**Kick-off: can rack for kitchen dry stores**

Restaurant and canteen kitchens keep large cans on flat shelving, where new stock goes in front and the old cans expire at the back. We want a low can rack with a shelf for cartons on top. The oldest can of each product must come to hand first, without anyone sorting and without power. Racks stand against a wall, so cans go in and come out at the front.

**Cans.** No. 10 cans (157 mm diameter, 178 mm long, 3 kg), at least 28 in the rack, each product in its own row and as many products side by side as fit. Juice cans (108 × 178 mm, 1.5 kg) must work too.

**Fit.** The rack stands in line with wire shelving of 914 × 610 mm, and its frame must keep within that footprint. Can supports may reach up to 50 mm further into the aisle. It uses that shelving's 25.4 mm round posts, with shelf heights in 25.4 mm steps. The carton surface is no higher than 800 mm.

**Loads.** 240 kg evenly spread on each shelf, including whatever stands on it. A No. 10 can let go in an empty row must leave nothing bent.

**Use.** Kitchen staff assemble the rack and reset its shelves without tools. Whatever holds the cans comes out for washing. Floors are mopped daily and are up to 8 mm out of level. Food must stand at least 150 mm above the floor. Two people carry the rack, so it weighs no more than 32 kg.

**Volume.** 5,000 racks a year.

**Shop.** We are a metal-goods maker with machining, presswork, tube and wire forming, several kinds of welding, painting and plating. Regular suppliers do castings, forgings, plastic and rubber mouldings, springs and catalogue hardware.

The designer's answer:

## What the wall and the can decide

With posts at the corners of a 914 mm frame, at most 914 − 2 × 25.4 = 863 mm is clear between them. Five 178 mm cans need 890 mm, so there are four rows, and 28 cans means seven a row. The depth is 610 + 50 = 660 mm, which holds four 157 mm cans in line.

| Layout | No. 10 cans | Verdict |
|---|---|---|
| One sloping level | 4 × 4 = 16 | Too few |
| Two straight levels, loaded behind | 32 | Needs access from the wall side |
| Two levels joined at the rear | About 32 | Chosen |

Cans enter at the upper front, roll back, drop, and roll forward to a stop. Gravity keeps them in order.

The load cases are 240 kg (2,354 N) on each shelf, 8 × 3 = 24 kg in a row, and one can striking the stop. On an uneven floor two diagonal feet may carry everything: (2 × 240 + 28)/2 = 254 kg each.

## A lane that turns a can round

Each lane is a separate wire module 207 mm wide, at 212 mm pitch. Its rails leave 187 mm for the 178 mm can.

- **Ramp:** it falls 1.8° to the rear. A 32 mm lip keeps cans from rolling out.
- **Drop:** 162 mm is clear between the ramp's end and the rear legs of the track, 5 mm more than a No. 10 can.
- **Track:** it sweeps forward and falls 3.9°. The tightest place, between sweep and ramp end, clears 180 mm.
- **Stop:** it stands 67 mm above the track, below the 78.5 mm centre height of a No. 10 can, so the can is lifted out over it.

Between stop and rear legs there are 618 mm. Four cans in line need 628 mm, so the fourth sits up in the sweep. Four more lie above.

Rails and ramps are 5 mm wire; the track, which takes the drop and the blow, is 6.35 mm wire drawn to 500 MPa yield. The lower frame's front bar lies on the base frame and backs up the stops.

The base frame hooks over the shelf's front and rear edges. Lifting the module 23 mm frees it. Two 6.35 mm skids fill the step between the edge rods and the lower-lying deck, so the cans' weight reaches the deck wires too.

## One shelf height for each can

The user raises the top shelf to suit the can. From lip to shelf edge the gap is 121 mm at 18 pitches above the lower shelf, which suits juice cans, and 169 mm at 20 pitches, the top groove, which suits No. 10 cans. A fixed shelf at 20 pitches would also work, but the 25.4 mm steps are required anyway.

## Locking a shelf without tools

| Lock | Result |
|---|---|
| Screwed clamp | Needs a tool |
| Pin through post and collar | Needs play; 0.3 mm over a 40 mm collar lets a 600 mm post lean 4.5 mm |
| Tapered split sleeve | Load tightens it; chosen |

Two sleeve halves close round the post, with a bead in a groove 0.5 mm deep. The collar comes down over them. The taper is 1:40 a side (1.4°), far below the friction angle, so it holds itself. A knock from below frees it.

## Carrying 240 kg on thin wire

A 1.5 mm sheet in place of deck wires and support rods would add about 3 kg a shelf and bring the rack to 34 kg. Wire stays within the limit and drains.

Each shelf has 42 deck wires of 3.8 mm. Spanning 584 mm from front to rear, each would see 56 N × 584/8 ÷ 5.39 mm³ = 760 MPa. A stiff support under the middle cuts that to 0.096 N/mm × 292²/8 ÷ 5.39 = 190 MPa. So a truss runs under the centre, with two 8 mm chords 18.8 mm apart. Carrying up to five eighths of the load, its chords see 1,471 × 888/8 ÷ 18.8 ÷ 50.3 = 173 MPa.

The four sides are trusses of 6.35 mm rods 25.4 mm apart with 4 mm zigzags. Four support rods share local loads among the deck wires.

## Pieces and processes

| Piece | Material | Process | What it asks of the shape |
|---|---|---|---|
| Post | S235 tube, 25.4 × 1.6 | Saw, turn grooves, bore lower end, chrome | Shallow grooves, open ends |
| Collar | C10C | Cold form, tumble, chrome | Even 2.5 mm wall, one taper |
| Edge rods, deck and cross wires, skids | S355 | Straighten and cut | Stock diameters |
| Zigzags, support rods, centre rods and chords | S355 | Wire forming | One bend radius a piece |
| Module loops, guides and uprights | S355; track loops of wire drawn to 500 MPa yield | CNC wire forming; loops butt welded | Few radii; seam on the rear cross bar |
| Sleeve half | ABS | Injection moulding | Opens square to the split |
| Foot insert | Zinc | Die cast, drill and tap, tumble | Draft, cored hole |

Shelves and modules are resistance welded in jigs, then chromed, so wires touch where they are joined and electrodes must reach each crossing. At 80,000 sleeve halves and 20,000 inserts a year, moulds and dies are justified.

**Bought:** ribbed polyethylene caps for the posts, and M10 × 30 levelling feet rated 350 kg. The stud passes through a 20 mm insert, so the first 10 mm of adjustment keeps the full thread engaged.

## From welding jig to kitchen

1. Lay the deck wires on the support rods and centre rod. Add the centre truss, side trusses and collars. Weld and plate.
2. Build each module up from its base: skids, uprights, lower frame, side guide, track, upper frame, top rail and ramps. Weld and plate.
3. Press a cap and an insert into each post, and screw in the foot.
4. The customer clips on the lower sleeves, feeds the posts one by one through the first shelf, which stands on edge, then turns it upright and sets in the four modules.
5. The upper sleeves and top shelf follow, at the height the cans need. Then the feet are levelled.

## Check against the brief

| Target | Verdict |
|---|---|
| Oldest first, front access, no power | Met by the layout; running to be tested |
| 28 No. 10 cans | 32 expected (8 a lane); to be tested |
| Juice cans | To be tested; they may arch in the drop if friction exceeds about 0.4 |
| Products side by side | Met: four, the most that fit |
| Frame within 914 × 610 mm | Met: 911 × 607 mm |
| At most 50 mm into the aisle | Met: 41 mm |
| 25.4 mm posts and steps | Met |
| Carton surface at most 800 mm | Met: 691 mm in the top groove, 701 mm with feet 10 mm out |
| 240 kg a shelf | To be tested; estimated peak 229 MPa at 272 kg, against 355 MPa yield |
| Can let go in an empty lane | To be worked out and tested; blow about 500 N, first yield about 400 N × 500/355 = 560 N |
| No tools | Met for assembly; knocking a shelf free by hand after full load is to be tested |
| Can holders come out | Met: 23 mm lift, 71 mm free above at the lowest rated setting |
| Floor 8 mm out of level | Met for travel: 10 mm; the insert's flange under full load with the foot wound out is to be tested |
| Food 150 mm above the floor | Met: empty deck at 183 mm, about 8 mm lower under load |
| At most 32 kg | Met: 28 kg; any added braces must stay within the other 4 kg |
| Daily mopping | Chromed steel, plastic and zinc; to be tested |
| 5,000 a year | Processes chosen for it |

**Trade-offs I accept or must settle:**

- The stop is the weakest point. In S355 it would first yield at about 400 N, 100 N short of the blow. The track loops are therefore made of wire drawn to 500 MPa yield, which raises the stop's first yield to about 560 N. Trials must show that welding doesn't soften them at the front bar, and that a No. 10 can let go in an empty lane leaves nothing bent. The 500 N is itself only an estimate: from the front of the ramp to the stop a can falls about 260 mm, which frees 3 × 9.81 × 0.26 = 7.7 J. How much of that the sweep and the can's spin keep from the stop has to be worked out before release; if the blow then exceeds 560 N, the track loops need thicker or harder wire.
- My deck estimates disagree: the worst has a deck wire yield at 340 N. That doesn't hold for an even load, since with nothing under their middle the wires would yield only at 2,354 × 355/760 = 1,100 N on the shelf. At 2,354 N, with the support rods left out, they see 190 MPa over a stiff centre truss. If the truss sinks 8 mm, each edge takes 12.6 N of a wire's 56 N, and the wire sees 12.6²/(2 × 0.096) ÷ 5.39 = 153 MPa. None yields, so the support rods stay plain. A proof load comes before release.
- The 240 kg includes the lanes. With full lanes on top of 272 kg, the estimated peak is 322 MPa.
- Only the eight wedged collars resist sway; there is no bracing. The fully loaded rack must be pushed at the top shelf from the side and from the front; if a collar works loose, the back and both ends need cross braces, which add weight. How they would fix to the posts without tools, and clear the top shelf at each height, has still to be worked out. The model below has no braces, and its release waits for the push test.
- The sleeves clip on lightly until the collar traps them. If two diagonal feet carry everything, each half passes 2,354/4 = 590 N, which needs a load test.
- The insert's grip in the post needs pull and torque tests. Its 2 mm flange needs a load test with the foot wound out, when the shoe no longer backs it.
- No. 10 cans load only with the top shelf in the top groove. Cans under 108 mm are not rated.

design.py (build123d, millimetres) builds the pieces and their assembly, and ends with product, the parts list, where each made piece names the folder of its shop programs. Its other words: bodies: what moves as one, the first standing still; joins: how the copies of a body hold; joints: a tree, each at 0 in the pose drawn; loose: taken away before the rest moves; stops: copies that meet at the end of a range; order: each copy with the way it comes from, and how far; show: about six seconds of the product at work; comes_out: pulls right out; carries: the load of its use; yearly: how many are made in a year; spec: the ratings, loads, sizes and flows of such a product.

FILE: design.py
"""Chrome wire shelf unit with four gravity-feed can modules."""
from math import asin, atan2, cos, degrees, hypot, radians, sqrt, tan

from build123d import *


# Posts and feet
POST_X, POST_Y = 438, 286  # post centres from the middle
POST_D, POST_L = 25.4, 686
POST_WALL = 1.6
BORE_R = POST_D / 2 - POST_WALL
SEAT_D, SEAT_L, SEAT_EDGE = 22.8, 16, 0.2  # the insert's seat, bored H8; it cleans up raw bores of 21.8 to 22.6
GROOVE_R, GROOVE_DEPTH, GROOVE_PITCH = 0.75, 0.5, 25.4  # fine ring grooves that set the shelf heights
GROOVES, GROOVES_BELOW = 26, 5  # in all, and below the lower shelf
CAP_T = 1.5
CAP_L, CAP_WALL, CAP_RIBS, CAP_RIB_T, CAP_RIB_H = 10, 1.6, 3, 0.9, 1.2
FOOT_H = 11
THREAD, PITCH, STUD_L = 10, 1.5, 30  # M10 levelling bolt
FLANGE_T = 2
INSERT_H, HUB_D, CORE_D = 20, 15, 7.7
FINS, FIN_L, FIN_T, FIN_LAND = 6, 14, 1.8, 0.7  # they bite into the post's seat
FIN_TIGHT, FIN_CRUSH = 0.04, 0.11  # a side: what stays tight, and what gives as the casting is driven in
DRAFT, LEAD_IN, LEAD_L = 1, 0.6, 2.5
POST_Z = FOOT_H + FLANGE_T

# Wedge lock
COLLAR_H, COLLAR_D = 40, 35  # the diameter at the wide, lower end
TAPER = 1 / 40  # a side, on collar and sleeve
COLLAR_WALL, COLLAR_EDGE = 2.5, 0.3
SLEEVE_H = 41
WEDGE_TIGHT = 0.04  # on the diameter, once the shelf is knocked home
BEAD_Z, BEAD_ARC = 20, 160  # bead above the sleeve's wide end
SPLIT_GAP = 0.6  # stays open, so that the wedge grips the post
TONGUE_W, TONGUE_L, TONGUE_ZS, TONGUE_PLAY = 12, 2.4, (10, 30), 0.3
# The user sets the top shelf: the loading mouth clears 121 mm at 18 pitches (108 mm juice cans),
# 145 at 19 (No. 5 cans, 130 mm) and 169 at 20, the top groove (No. 10 cans, 157 mm)
PITCHES = 18
SHELF_Z = (153, 153 + PITCHES * GROOVE_PITCH)  # undersides of the collars

# Shelf; heights count from the collar's underside
ROD_D, ROD_SPACING, ROD_OUT = 6.35, 25.4, 6  # edge rods stand ROD_OUT outside the post centres
TRUSS_X, TRUSS_Y = POST_X + ROD_OUT, POST_Y + ROD_OUT
UPPER_Z, LOWER_Z = (COLLAR_H + ROD_SPACING) / 2, (COLLAR_H - ROD_SPACING) / 2
ZIG_D, ZIG_PITCH = 4, 58.8
ZIG_TAIL = 4  # the ends run on up to the upper rod and lie along it, which braces the last bay
LONG_CRESTS, SHORT_CRESTS = 15, 10
DECK_D, DECK_N, DECK_PITCH = 3.8, 42, ZIG_PITCH / 3  # the wires pass between the crests
DECK_L = 2 * TRUSS_Y + ROD_D
SET_DOWN = 0.045
DECK_Z = UPPER_Z - (ROD_D + DECK_D) / 2 + SET_DOWN
SUPPORT_D, SUPPORT_YS = ROD_D, [k * ZIG_PITCH for k in (-4, -2, 2, 4)]
SUPPORT_Z = DECK_Z - (DECK_D + SUPPORT_D) / 2 + SET_DOWN
SUPPORT_CRANK, CHORD_CRANK, CRANK_R = (419, 434), (392, 418), 12  # x where their ends rise to the side rods
WEB_D, CHORD_D, CENTRE_GAP = 5, 8, 10.8  # centre truss: zigzag, both chords, gap between them
CENTRE_Z = DECK_Z - (DECK_D + CHORD_D) / 2 + SET_DOWN
WEB_Z = CENTRE_Z - (CHORD_D + CENTRE_GAP) / 2
CHORD_Z = CENTRE_Z - CHORD_D - CENTRE_GAP

# Can module; heights count from the centre of the base wire
MODULES, MODULE_PITCH = 4, 212
WIRE_D, BEND_R, TRACK_D, TRACK_R = 5, 7.5, ROD_D, 10
SKID_D, SKID_YS = ROD_D, (228, -220)  # cross rods that pass the cans' weight to the deck
MODULE_Z = SHELF_Z[0] + DECK_Z + DECK_D / 2 + SKID_D + WIRE_D / 2
LANE, END_Y = 96, 290  # half width and half length of the rails; the lane takes a No. 10 can, 157 x 178
HOOK_Y, HOOK_DROP = 300, 23  # the rear hook is like the front one
UPRIGHT_YS, UPRIGHT_W, UPRIGHT_H, UPRIGHT_TAIL = (228, -16, -220), 31, 344.5, 2
KINK_Z, KINK_HALF, KINK_IN = 229, 16, 5
RAIL_Z = 338
UPPER_FRAME_Z, RAMP_SLOPE = 248, 1.8  # at the rear; it rises to the front
LOWER_FRAME_Z, TRACK_SLOPE = 44.2, 3.9  # at the rear; its front lies on the base frame and backs up the stops
GUIDE_Z, KNEE_Y, KNEE_Z, RETURN_Y, RETURN_R, RETURN_L = 230, 42, 100, -244, 10, 44
LOOP_W, LOOP_X = 52, 39  # ramp and track loops: width, and centre from the lane's middle
NOSE_Y, LIP_H, LIP_LEAN = -329, 32, 22
RAMP_END_Y, RAMP_TAIL = 117, 25
TRACK_TOP, STOP_H, SWEEP_R = 343, 67, 20
STOP_Y = -335
SWEEP_Z, SWEEP_MID, SWEEP_END_Y = 156, (247, 86), 120
STEP_YS = (-175, -205)  # the track steps down onto the frame's front bar
RAMP_CROSS_YS, TRACK_CROSS_YS = (90, -90), (70, -110)

WIRE_EDGE = 0.5  # chamfer on the free ends of wires
ON_FLOOR = (Align.CENTER, Align.CENTER, Align.MIN)


def collar_r(z):
    return COLLAR_D / 2 - TAPER * z


def sleeve_r(z):
    return collar_r(z) - COLLAR_WALL + WEDGE_TIGHT / 2


def upper_z(y, above=0):
    """Height of the upper frame at y, or of a wire whose axis lies so far above it."""
    slope = radians(RAMP_SLOPE)
    return UPPER_FRAME_Z + (END_Y - y) * tan(slope) + above / cos(slope)


def lower_z(y, above=0):
    slope = radians(TRACK_SLOPE)
    return LOWER_FRAME_Z - (END_Y - y) * tan(slope) + above / cos(slope)


def spread(count, pitch):
    return [(k - (count - 1) / 2) * pitch for k in range(count)]


# Wire forms
def bent(corners, radius=BEND_R, close=False):
    with BuildLine() as path:
        FilletPolyline(corners, radius=radius, close=close)
    return path.wire()


def both_sides(side, x):
    """Corners of a wire that runs along one side through (y, z), crosses, and comes back."""
    return [(-x, y, z) for y, z in side] + [(x, y, z) for y, z in reversed(side)]


def wire(path, d=WIRE_D, welded_ends=False):
    with BuildPart() as part:
        with BuildSketch(Plane(path @ 0, z_dir=path % 0)):
            Circle(d / 2)
        sweep(path=path)
        if not (path.is_closed or welded_ends):
            chamfer(part.faces().filter_by(GeomType.PLANE).edges(), WIRE_EDGE)
    return part.part


def straight(d, length):
    with BuildPart() as part:
        Cylinder(d / 2, length, rotation=(0, 90, 0))
        chamfer(part.edges().filter_by(GeomType.CIRCLE), WIRE_EDGE)
    return part.part


# Post, with its fittings
def groove_zs():
    return [SHELF_Z[0] + BEAD_Z - POST_Z + (k - GROOVES_BELOW) * GROOVE_PITCH for k in range(GROOVES)]


def make_post():
    with BuildPart() as post:
        with BuildSketch():
            Circle(POST_D / 2)
            Circle(BORE_R, mode=Mode.SUBTRACT)
        extrude(amount=POST_L)
        Cylinder(SEAT_D / 2, SEAT_L, align=ON_FLOOR, mode=Mode.SUBTRACT)
        chamfer(post.faces().sort_by(Axis.Z)[0].inner_wires()[0].edges(), SEAT_EDGE)
        with Locations(*[(0, 0, z) for z in groove_zs()]):
            Torus(POST_D / 2 - GROOVE_DEPTH + GROOVE_R, GROOVE_R, mode=Mode.SUBTRACT)
    return post.part


def make_post_cap():
    """Bought: a ribbed plug for the raw bore of 1 inch tube; the ribs, 0.6 oversize, are drawn as they sit."""
    with BuildPart() as cap:
        Cylinder(POST_D / 2, CAP_T, align=ON_FLOOR)
        fillet(cap.edges().sort_by(Axis.Z)[-1], CAP_T / 3)
        with Locations((0, 0, -CAP_L)):
            Cylinder(BORE_R - CAP_RIB_H, CAP_L, align=ON_FLOOR)
            with Locations(*[(0, 0, (k + 0.5) * CAP_L / CAP_RIBS) for k in range(CAP_RIBS)]):
                Cylinder(BORE_R + FIN_TIGHT, CAP_RIB_T)
            Cylinder(BORE_R - CAP_RIB_H - CAP_WALL, CAP_L, align=ON_FLOOR, mode=Mode.SUBTRACT)
    return cap.part


def make_foot_insert(as_cast=False):
    """Flanged, tapped hub whose fins are driven into the post's seat; their oversize exceeds the scatter of both."""
    lean, crest = tan(radians(DRAFT)), SEAT_D / 2 + FIN_TIGHT + as_cast * FIN_CRUSH
    hole = [(CORE_D / 2 + INSERT_H * lean, INSERT_H), (CORE_D / 2, 0)] if as_cast else [(THREAD / 2, INSERT_H), (THREAD / 2, 0)]
    with BuildPart() as fin:
        for z, tip in ((0, crest), (FIN_L - LEAD_L, crest), (FIN_L, crest - LEAD_IN)):
            with BuildSketch(Plane.XY.offset(FLANGE_T + z)):
                side = [(x, t / 2 - z * lean) for x, t in ((HUB_D / 2 - FIN_T, FIN_T), (tip - FIN_T, FIN_T), (tip, FIN_LAND))]
                Polygon(*[(x, -y) for x, y in side], *reversed(side), align=None)
        loft(ruled=True)
    with BuildPart() as insert:
        with BuildSketch(Plane.XZ) as section:
            Polygon(*hole, (POST_D / 2, 0), (POST_D / 2, FLANGE_T), (HUB_D / 2, FLANGE_T),
                    (HUB_D / 2 - 2 * (INSERT_H - FLANGE_T) * lean, INSERT_H), align=None)
            fillet(section.vertices().filter_by_position(Axis.Y, FLANGE_T, FLANGE_T).sort_by(Axis.X)[0], 1)
        revolve(axis=Axis.Z)
        with PolarLocations(0, FINS):
            add(fin.part)
    return insert.part


def make_levelling_foot():
    """Bought: an M10 steel bolt whose 21 mm head spreads the load over a black nylon shoe."""
    with BuildPart() as foot:
        with BuildSketch():
            Circle(POST_D / 2)
        extrude(amount=-FOOT_H)
        fillet(foot.edges().sort_by(Axis.Z)[0], 1.5)
        Cylinder(THREAD / 2, STUD_L, align=ON_FLOOR)
        chamfer(foot.edges().sort_by(Axis.Z)[-1], 0.6 * PITCH)
    return foot.part


# Wedge lock
def make_sleeve_half():
    """Half of a tapered bush. Its two tongues clip round the post and lie in the notches of the other half."""
    tongues = list(zip((POST_D / 2, -POST_D / 2), TONGUE_ZS))
    with BuildPart() as half:
        Cone(sleeve_r(0), sleeve_r(SLEEVE_H), SLEEVE_H, align=ON_FLOOR)
        Cylinder(POST_D / 2, SLEEVE_H, align=ON_FLOOR, mode=Mode.SUBTRACT)
        split(bisect_by=Plane.XZ.offset(TONGUE_L), keep=Keep.BOTTOM)
        with BuildSketch(Plane.XZ.offset(-SPLIT_GAP / 2)):  # split face, leaving the tongues
            Rectangle(COLLAR_D, SLEEVE_H, align=(Align.CENTER, Align.MIN))
            with Locations(*tongues):
                Rectangle(POST_D / 2, TONGUE_W, mode=Mode.SUBTRACT)
        extrude(amount=COLLAR_D, mode=Mode.SUBTRACT)
        with Locations(*[(-x, 0, z) for x, z in tongues]):  # notches
            Box(POST_D / 2, 2 * (TONGUE_L + SPLIT_GAP), TONGUE_W + 2 * TONGUE_PLAY, mode=Mode.SUBTRACT)
        with BuildSketch(Plane.XZ.rotated((0, 0, 90 - BEAD_ARC / 2))):  # bead for the post's groove
            with Locations((POST_D / 2 - GROOVE_DEPTH + GROOVE_R, BEAD_Z)):
                Circle(GROOVE_R)
                Rectangle(2 * GROOVE_R, 2 * GROOVE_R, align=(Align.MIN, Align.CENTER), mode=Mode.SUBTRACT)
        revolve(axis=Axis.Z, revolution_arc=BEAD_ARC)
    return half.part


def make_collar():
    with BuildPart() as collar:
        with BuildSketch(Plane.XZ):
            Polygon((collar_r(0) - COLLAR_WALL, 0), (collar_r(0), 0), (collar_r(COLLAR_H), COLLAR_H),
                    (collar_r(COLLAR_H) - COLLAR_WALL, COLLAR_H), align=None)
        revolve(axis=Axis.Z)
        chamfer(collar.edges().group_by(Axis.Z)[0], COLLAR_EDGE)
    return collar.part


# Shelf
def rod_end(post, z):
    """Where an edge rod's axis meets the collar, and how its end slants outward and upward to lie on it."""
    reach = sqrt(collar_r(z) ** 2 - ROD_OUT ** 2)
    return post - reach, ROD_OUT / reach, TAPER * collar_r(z) / reach


def edge_rod(post, z):
    end, outward, upward = rod_end(post, z)
    with BuildPart() as rod:
        Cylinder(ROD_D / 2, 2 * post, rotation=(0, 90, 0))
        for side in (-1, 1):
            split(bisect_by=Plane((side * end, 0, 0), z_dir=(-side, outward, upward)))
    return rod.part


def make_long_upper_rod():
    return edge_rod(POST_X, UPPER_Z)


def make_long_lower_rod():
    return edge_rod(POST_X, LOWER_Z)


def make_short_upper_rod():
    return edge_rod(POST_Y, UPPER_Z)


def make_short_lower_rod():
    return edge_rod(POST_Y, LOWER_Z)


def zigzag(crests, gap, d):
    """Corners, from crest to crest, and bend radius of a wire that fills the gap between two rods."""
    run, radius = ZIG_PITCH / 2, 1.5 * d
    rise = gap - d - 2 * radius
    peak = run / 2 * tan(atan2(rise, run) + asin(2 * radius / hypot(run, rise)))
    return [(x, 0, peak * (-1) ** k) for k, x in enumerate(spread(2 * crests - 1, run))], radius


def edge_zigzag_path(crests):
    corners, radius = zigzag(crests, ROD_SPACING - ROD_D, ZIG_D)
    (x, _, peak), top = corners[-1], (ROD_SPACING - ROD_D - ZIG_D) / 2
    knee, end = x - (1 - top / peak) * ZIG_PITCH / 4, x + ZIG_TAIL
    return bent([(-end, 0, top), (-knee, 0, top), *corners[1:-1], (knee, 0, top), (end, 0, top)], radius)


def long_zigzag_path():
    return edge_zigzag_path(LONG_CRESTS)


def short_zigzag_path():
    return edge_zigzag_path(SHORT_CRESTS)


def centre_zigzag_path():
    corners, radius = zigzag(LONG_CRESTS, CENTRE_GAP, WEB_D)
    end = corners[-1][0] + ZIG_PITCH / 4
    return bent([(-end, 0, 0), *corners, (end, 0, 0)], radius)


def cranked(crank, rise, end):
    half = [(crank[0], 0), (crank[1], rise), (end, rise)]
    return bent([(-x, 0, z) for x, z in reversed(half)] + [(x, 0, z) for x, z in half], CRANK_R)


def support_rod_path():
    """It carries the deck wires, and its ends lie under the upper side rods."""
    return cranked(SUPPORT_CRANK, DECK_D - 2 * SET_DOWN, TRUSS_X + ROD_D / 2)


def centre_chord_path():
    """Its ends carry those of the zigzag, and butt against the lower side rods."""
    return cranked(CHORD_CRANK, WEB_Z - (WEB_D + CHORD_D) / 2 - CHORD_Z, TRUSS_X - ROD_D / 2)


def make_long_zigzag():
    return wire(long_zigzag_path(), ZIG_D, welded_ends=True)


def make_short_zigzag():
    return wire(short_zigzag_path(), ZIG_D, welded_ends=True)


def make_centre_zigzag():
    return wire(centre_zigzag_path(), WEB_D, welded_ends=True)


def make_support_rod():
    return wire(support_rod_path(), SUPPORT_D)


def make_centre_rod():
    return wire(support_rod_path(), CHORD_D)


def make_centre_chord():
    return wire(centre_chord_path(), CHORD_D, welded_ends=True)


def make_deck_wire():
    return straight(DECK_D, DECK_L)


# Can module; each closed loop is butt welded in the middle of its rear cross bar, which no can rolls on
def base_frame_path():
    return bent(both_sides([(HOOK_Y, -HOOK_DROP), (HOOK_Y, 0), (-HOOK_Y, 0), (-HOOK_Y, -HOOK_DROP)], LANE), close=True)


def lower_frame_path():
    return bent(both_sides([(y, lower_z(y)) for y in (END_Y, -END_Y)], LANE), close=True)


def upper_frame_path():
    return bent(both_sides([(y, upper_z(y)) for y in (END_Y, -END_Y)], LANE), close=True)


def top_rail_path():
    return bent(both_sides([(END_Y, RAIL_Z), (-END_Y, RAIL_Z), (-END_Y, upper_z(-END_Y, WIRE_D))], LANE), close=True)


def side_guide_path():
    with BuildLine() as path:
        FilletPolyline(both_sides([(RETURN_Y, KNEE_Z), (KNEE_Y, KNEE_Z), (END_Y, GUIDE_Z)], LANE), radius=BEND_R)
        for x in (-LANE, LANE):
            back = (x, RETURN_Y, KNEE_Z - 2 * RETURN_R)
            ThreePointArc((x, RETURN_Y, KNEE_Z), (x, RETURN_Y - RETURN_R, KNEE_Z - RETURN_R), back)
            Line(back, Vector(back) + (0, RETURN_L, 0))
    return path.wire()


def upright_path(kink=0):
    r = UPRIGHT_W / 2
    with BuildLine() as path:
        for y in (-r, r):
            foot, top = (0, y, -UPRIGHT_TAIL), (0, y, UPRIGHT_H - r)
            if kink:
                FilletPolyline(foot, (0, y, KINK_Z - KINK_HALF), (kink, y, KINK_Z), (0, y, KINK_Z + KINK_HALF), top, radius=BEND_R)
            else:
                Line(foot, top)
        ThreePointArc((0, -r, UPRIGHT_H - r), (0, 0, UPRIGHT_H), (0, r, UPRIGHT_H - r))
    return path.wire()


def rear_upright_path():
    return upright_path(KINK_IN)


def ramp_loop_path():
    nose, end = upper_z(NOSE_Y, 2 * WIRE_D), upper_z(RAMP_END_Y, 2 * WIRE_D)
    side = [(RAMP_END_Y, end - RAMP_TAIL), (RAMP_END_Y, end), (NOSE_Y, nose),
            (NOSE_Y - LIP_H * tan(radians(LIP_LEAN)), nose + LIP_H)]
    return bent(both_sides(side, LOOP_W / 2), close=True)


def track_loop_path():
    touch = (WIRE_D + TRACK_D) / 2
    on_cross, rear, nose = touch + WIRE_D, END_Y - touch, lower_z(STOP_Y, touch)
    side = [(rear, TRACK_TOP), (rear, SWEEP_Z), SWEEP_MID, (SWEEP_END_Y, lower_z(SWEEP_END_Y, on_cross)),
            (STEP_YS[0], lower_z(STEP_YS[0], on_cross)), (STEP_YS[1], lower_z(STEP_YS[1], touch)), (STOP_Y, nose),
            (STOP_Y - STOP_H * tan(radians(TRACK_SLOPE)), nose + STOP_H)]
    radii = [TRACK_R] + 5 * [SWEEP_R] + 2 * [TRACK_R]
    return bent(both_sides(side, LOOP_W / 2), radii + radii[::-1], close=True)


def make_base_frame():
    return wire(base_frame_path())


def make_lower_frame():
    return wire(lower_frame_path())


def make_upper_frame():
    return wire(upper_frame_path())


def make_top_rail():
    return wire(top_rail_path())


def make_side_guide():
    return wire(side_guide_path())


def make_upright():
    return wire(upright_path())


def make_rear_upright():
    return wire(rear_upright_path())


def make_ramp_loop():
    return wire(ramp_loop_path())


def make_track_loop():
    return wire(track_loop_path(), TRACK_D)


def make_cross_wire():
    return straight(WIRE_D, 2 * LANE + WIRE_D)


def make_skid():
    return straight(SKID_D, 2 * LANE + WIRE_D)


CORNERS = [(x, y) for x in (-POST_X, POST_X) for y in (-POST_Y, POST_Y)]


def at_posts(piece, z):
    return [Pos(x, y, z) * piece for x, y in CORNERS]


def in_shelves(piece, places):
    return [Pos(0, 0, z) * place * piece for z in SHELF_Z for place in places]


def in_modules(piece, places=(Pos(),)):
    return [Pos(x, 0, MODULE_Z) * place * piece for x in spread(MODULES, MODULE_PITCH) for place in places]


def long_sides(z):
    return [Rot(Z=a) * Pos(0, TRUSS_Y, z) for a in (180, 0)]


def short_sides(z):
    return [Rot(Z=a) * Pos(0, TRUSS_X, z) for a in (90, -90)]


def lane_sides(ys):
    return [Pos(side * (LANE + WIRE_D), y) * Rot(Z=a) for side, a in ((-1, 0), (1, 180)) for y in ys]

if __name__ == "__main__":
    assembly = Compound(children=[
        *at_posts(make_post(), POST_Z),  # Post
        *at_posts(make_post_cap(), POST_Z + POST_L),  # Post cap
        *at_posts(make_foot_insert(), FOOT_H),  # Foot insert
        *at_posts(make_levelling_foot(), FOOT_H),  # Levelling foot
        *in_shelves(make_sleeve_half(), [Pos(x, y) * Rot(Z=a) for x, y in CORNERS for a in (0, 180)]),  # Sleeve half
        *in_shelves(make_collar(), [Pos(x, y) for x, y in CORNERS]),  # Collar
        *in_shelves(make_long_upper_rod(), long_sides(UPPER_Z)),  # Long upper rod
        *in_shelves(make_long_lower_rod(), long_sides(LOWER_Z)),  # Long lower rod
        *in_shelves(make_long_zigzag(), long_sides(COLLAR_H / 2)),  # Long zigzag
        *in_shelves(make_short_upper_rod(), short_sides(UPPER_Z)),  # Short upper rod
        *in_shelves(make_short_lower_rod(), short_sides(LOWER_Z)),  # Short lower rod
        *in_shelves(make_short_zigzag(), short_sides(COLLAR_H / 2)),  # Short zigzag
        *in_shelves(make_deck_wire(), [Pos(x, 0, DECK_Z) * Rot(Z=90) for x in spread(DECK_N, DECK_PITCH)]),  # Deck wire
        *in_shelves(make_support_rod(), [Pos(0, y, SUPPORT_Z) for y in SUPPORT_YS]),  # Support rod
        *in_shelves(make_centre_rod(), [Pos(0, 0, CENTRE_Z)]),  # Centre rod
        *in_shelves(make_centre_zigzag(), [Pos(0, 0, WEB_Z)]),  # Centre zigzag
        *in_shelves(make_centre_chord(), [Pos(0, 0, CHORD_Z)]),  # Centre chord
        *in_modules(make_base_frame()),  # Base frame
        *in_modules(make_skid(), [Pos(0, y, -(WIRE_D + SKID_D) / 2) for y in SKID_YS]),  # Skid
        *in_modules(make_rear_upright(), lane_sides(UPRIGHT_YS[:1])),  # Rear upright
        *in_modules(make_upright(), lane_sides(UPRIGHT_YS[1:])),  # Upright
        *in_modules(make_lower_frame()),  # Lower frame
        *in_modules(make_cross_wire(), [Pos(0, y, lower_z(y, WIRE_D)) for y in TRACK_CROSS_YS]),  # Track cross wire
        *in_modules(make_track_loop(), [Pos(-LOOP_X, 0), Pos(LOOP_X, 0)]),  # Track loop
        *in_modules(make_side_guide()),  # Side guide
        *in_modules(make_upper_frame()),  # Upper frame
        *in_modules(make_cross_wire(), [Pos(0, y, upper_z(y, WIRE_D)) for y in RAMP_CROSS_YS]),  # Ramp cross wire
        *in_modules(make_ramp_loop(), [Pos(-LOOP_X, 0), Pos(LOOP_X, 0)]),  # Ramp loop
        *in_modules(make_top_rail()),  # Top rail
    ])


# Copies of each piece in one shelf and in one module
SHELF = {"Collar": 4, "Long upper rod": 2, "Long lower rod": 2, "Long zigzag": 2, "Short upper rod": 2,
         "Short lower rod": 2, "Short zigzag": 2, "Deck wire": DECK_N, "Support rod": len(SUPPORT_YS),
         "Centre rod": 1, "Centre zigzag": 1, "Centre chord": 1}
MODULE = {"Base frame": 1, "Skid": 2, "Rear upright": 2, "Upright": 4, "Lower frame": 1, "Track cross wire": 2,
          "Track loop": 2, "Side guide": 1, "Upper frame": 1, "Ramp cross wire": 2, "Ramp loop": 2, "Top rail": 1}
TUBE_STEEL, COLLAR_STEEL = "mild steel S235", "cold-heading steel C10C"
WIRE_STEEL = "structural steel S355"
TRACK_STEEL = "drawn steel wire 500 MPa"  # its yield; the stop must spring back from a can's blow
UP, DOWN, LEFT, RIGHT, FRONT, REAR = [0, 0, 1], [0, 0, -1], [-1, 0, 0], [1, 0, 0], [0, -1, 0], [0, 1, 0]


def unit(counts, k):
    """Names of the copies in the k-th shelf or module."""
    return {piece: [f"{piece}-{k * n + i + 1}" for i in range(n)] for piece, n in counts.items()}


def welds(these, those):
    """Resistance welds, wherever one of these meets one of those."""
    return [[a, b, "weld"] for a in these for b in those]


def put(copies, way, travel):
    return {"put": copies, "from": way, "travel": travel}


def shelf_welds(s):
    bearers = s["Support rod"] + s["Centre rod"]
    joins = welds(s["Deck wire"], s["Long upper rod"] + bearers) + welds(bearers, s["Short upper rod"])
    joins += welds(s["Centre zigzag"], s["Centre rod"] + s["Centre chord"])
    joins += welds(s["Centre chord"], s["Short lower rod"])
    for k in (0, 1):
        for side, collars in (("Long", s["Collar"][k::2]), ("Short", s["Collar"][2 * k:2 * k + 2])):
            joins += welds([s[f"{side} upper rod"][k], s[f"{side} lower rod"][k]], [s[f"{side} zigzag"][k], *collars])
    return joins


def module_welds(m):
    rails = m["Side guide"] + m["Upper frame"] + m["Top rail"]
    return (welds(m["Rear upright"] + m["Upright"], m["Base frame"] + m["Lower frame"] + rails)
            + welds(m["Track loop"], m["Track cross wire"] + m["Lower frame"] + rails)
            + welds(m["Ramp loop"], m["Ramp cross wire"] + m["Top rail"])
            + welds(m["Track cross wire"], m["Lower frame"]) + welds(m["Ramp cross wire"] + m["Top rail"], m["Upper frame"])
            + welds(m["Skid"] + m["Lower frame"], m["Base frame"]))


def shelf_steps(s):
    return [{"put": s["Support rod"] + s["Centre rod"]}, put(s["Deck wire"], UP, 30), put(s["Centre zigzag"], DOWN, 40),
            put(s["Centre chord"], DOWN, 30), put(s["Long upper rod"] + s["Short upper rod"], UP, 30),
            put(s["Long zigzag"] + s["Short zigzag"], DOWN, 60), put(s["Long lower rod"] + s["Short lower rod"], DOWN, 30),
            put(s["Collar"], DOWN, 60)]


def module_steps(m):
    return [{"put": m["Base frame"]}, put(m["Skid"], DOWN, 40), put(m["Rear upright"][:1] + m["Upright"][:2], LEFT, 30),
            put(m["Rear upright"][1:] + m["Upright"][2:], RIGHT, 30), put(m["Lower frame"], FRONT, 600),
            put(m["Track cross wire"], UP, 340), put(m["Side guide"], REAR, 600), put(m["Track loop"], UP, 340),
            put(m["Upper frame"], UP, 110), put(m["Ramp cross wire"], UP, 110), put(m["Top rail"], UP, 100),
            put(m["Ramp loop"], UP, 120)]


def made(piece, material=TUBE_STEEL, finish="chrome"):
    folder = "cross_wire" if piece.endswith("cross wire") else piece.lower().replace(" ", "_")
    return {piece: {"folder": folder, "material": material, "finish": finish}}


shelves, modules = [unit(SHELF, k) for k in (0, 1)], [unit(MODULE, k) for k in range(MODULES)]
sleeves = [unit({"Sleeve half": 8}, k)["Sleeve half"] for k in (0, 1)]
legs = range(1, 5)
# Two feet across a diagonal can carry the whole loaded unit
FOOT = "shelving levelling bolt M10 x 30, steel head in a nylon shoe 25.4 x 11, 350 kg"
pieces = {**made("Post"), **made("Sleeve half", "ABS", "black plastic"), **made("Foot insert", "zinc", "zinc"),
          "Post cap": {"bought": "ribbed tube end plug for tube dia. 25.4 x 1.6, flat head", "material": "polyethylene",
                       "finish": "black plastic", "grams": 1.8},
          "Levelling foot": {"bought": FOOT, "material": "zinc steel", "finish": "black plastic", "grams": 36, "threads": [
              {"male": True, "d": THREAD, "pitch": PITCH, "from": [0, 0, 0], "to": [0, 0, STUD_L]}]}}
for name in {**SHELF, **MODULE}:
    pieces |= made(name, {"Collar": COLLAR_STEEL, "Track loop": TRACK_STEEL}.get(name, WIRE_STEEL))

product = {
    "name": "Wire shelf unit with four can modules",
    "yearly": 5000,
    "pieces": pieces,
    "bodies": {"frame": ["Post-1"], **{f"foot {n}": [f"Levelling foot-{n}"] for n in legs},
               **{f"module {k + 1}": sum(m.values(), []) for k, m in enumerate(modules)}},
    "joins": [
        *[[f"Post cap-{n}", f"Post-{n}", "press"] for n in legs],
        *[[f"Foot insert-{n}", f"Post-{n}", "press"] for n in legs],
        # Resistance welds; the butt weld that closes each wire loop lies within one piece and isn't listed
        *[join for s in shelves for join in shelf_welds(s)],
        *[join for m in modules for join in module_welds(m)],
        # The tongues only clip a half on by hand until the collar traps it; bead and wedge carry the shelf
        *[[half, f"Post-{k // 2 + 1}", "snap"] for halves in sleeves for k, half in enumerate(halves)],
        # A self-locking taper: it tightens under load, and is knocked free to move the shelf to another groove
        *[[half, s["Collar"][k // 2], "press"] for s, halves in zip(shelves, sleeves) for k, half in enumerate(halves)],
    ],
    "joints": [
        # The first 10 mm level the unit, with 2 d of thread engaged; the foot stays and the post rises
        *[{"name": f"level {n}", "type": "screw", "on": "frame", "moves": f"foot {n}", "at": [x, y, FOOT_H], "axis": DOWN,
           "pitch": PITCH, "range": [0, 360 * (STUD_L / PITCH + 1)], "comes_out": True} for n, (x, y) in zip(legs, CORNERS)],
        # A module is lifted until its hooks are clear, then drawn out forward; only the lift is listed
        *[{"name": f"unhook {k + 1}", "type": "slide", "on": "frame", "moves": f"module {k + 1}", "at": [x, 0, MODULE_Z],
           "axis": UP, "range": [0, 60], "loose": True} for k, x in enumerate(spread(MODULES, MODULE_PITCH))],
    ],
    "stops": [{"joint": f"level {n}", "at": 0, "between": [f"Levelling foot-{n}", f"Foot insert-{n}"]} for n in legs],
    "order": [
        *[{"group": f"shelf {k + 1}", "steps": shelf_steps(s)} for k, s in enumerate(shelves)],
        *[{"group": f"module {k + 1}", "steps": module_steps(m)} for k, m in enumerate(modules)],
        {"put": [f"Post-{n}" for n in legs]},
        put([f"Post cap-{n}" for n in legs], UP, 30),
        put([f"Foot insert-{n}" for n in legs], DOWN, 30),
        put([f"Levelling foot-{n}" for n in legs], DOWN, 40),
        put(sleeves[0][::2], REAR, 30), put(sleeves[0][1::2], FRONT, 30), put(["@shelf 1"], UP, 560),
        *[put([f"@module {k + 1}"], UP, 540) for k in range(MODULES)],
        put(sleeves[1][::2], REAR, 30), put(sleeves[1][1::2], FRONT, 30), put(["@shelf 2"], UP, 100),
    ],
    "show": [*[{"move": {f"level {n}": turn for n in legs}, "seconds": 1.5} for turn in (3960, 0)],
             *[{"move": {f"unhook {k + 1}": lift for k in range(MODULES)}, "seconds": 1.5} for lift in (50, 0)]],
    "carries": [*[{"on": s["Deck wire"], "newtons": 2670} for s in shelves],
                {"on": [loop for m in modules for loop in m["Ramp loop"] + m["Track loop"]], "newtons": MODULES * 240}],  # 8 cans of 3 kg
    "spec": {"size": [911, 648, 700], "grams": 28000},
}
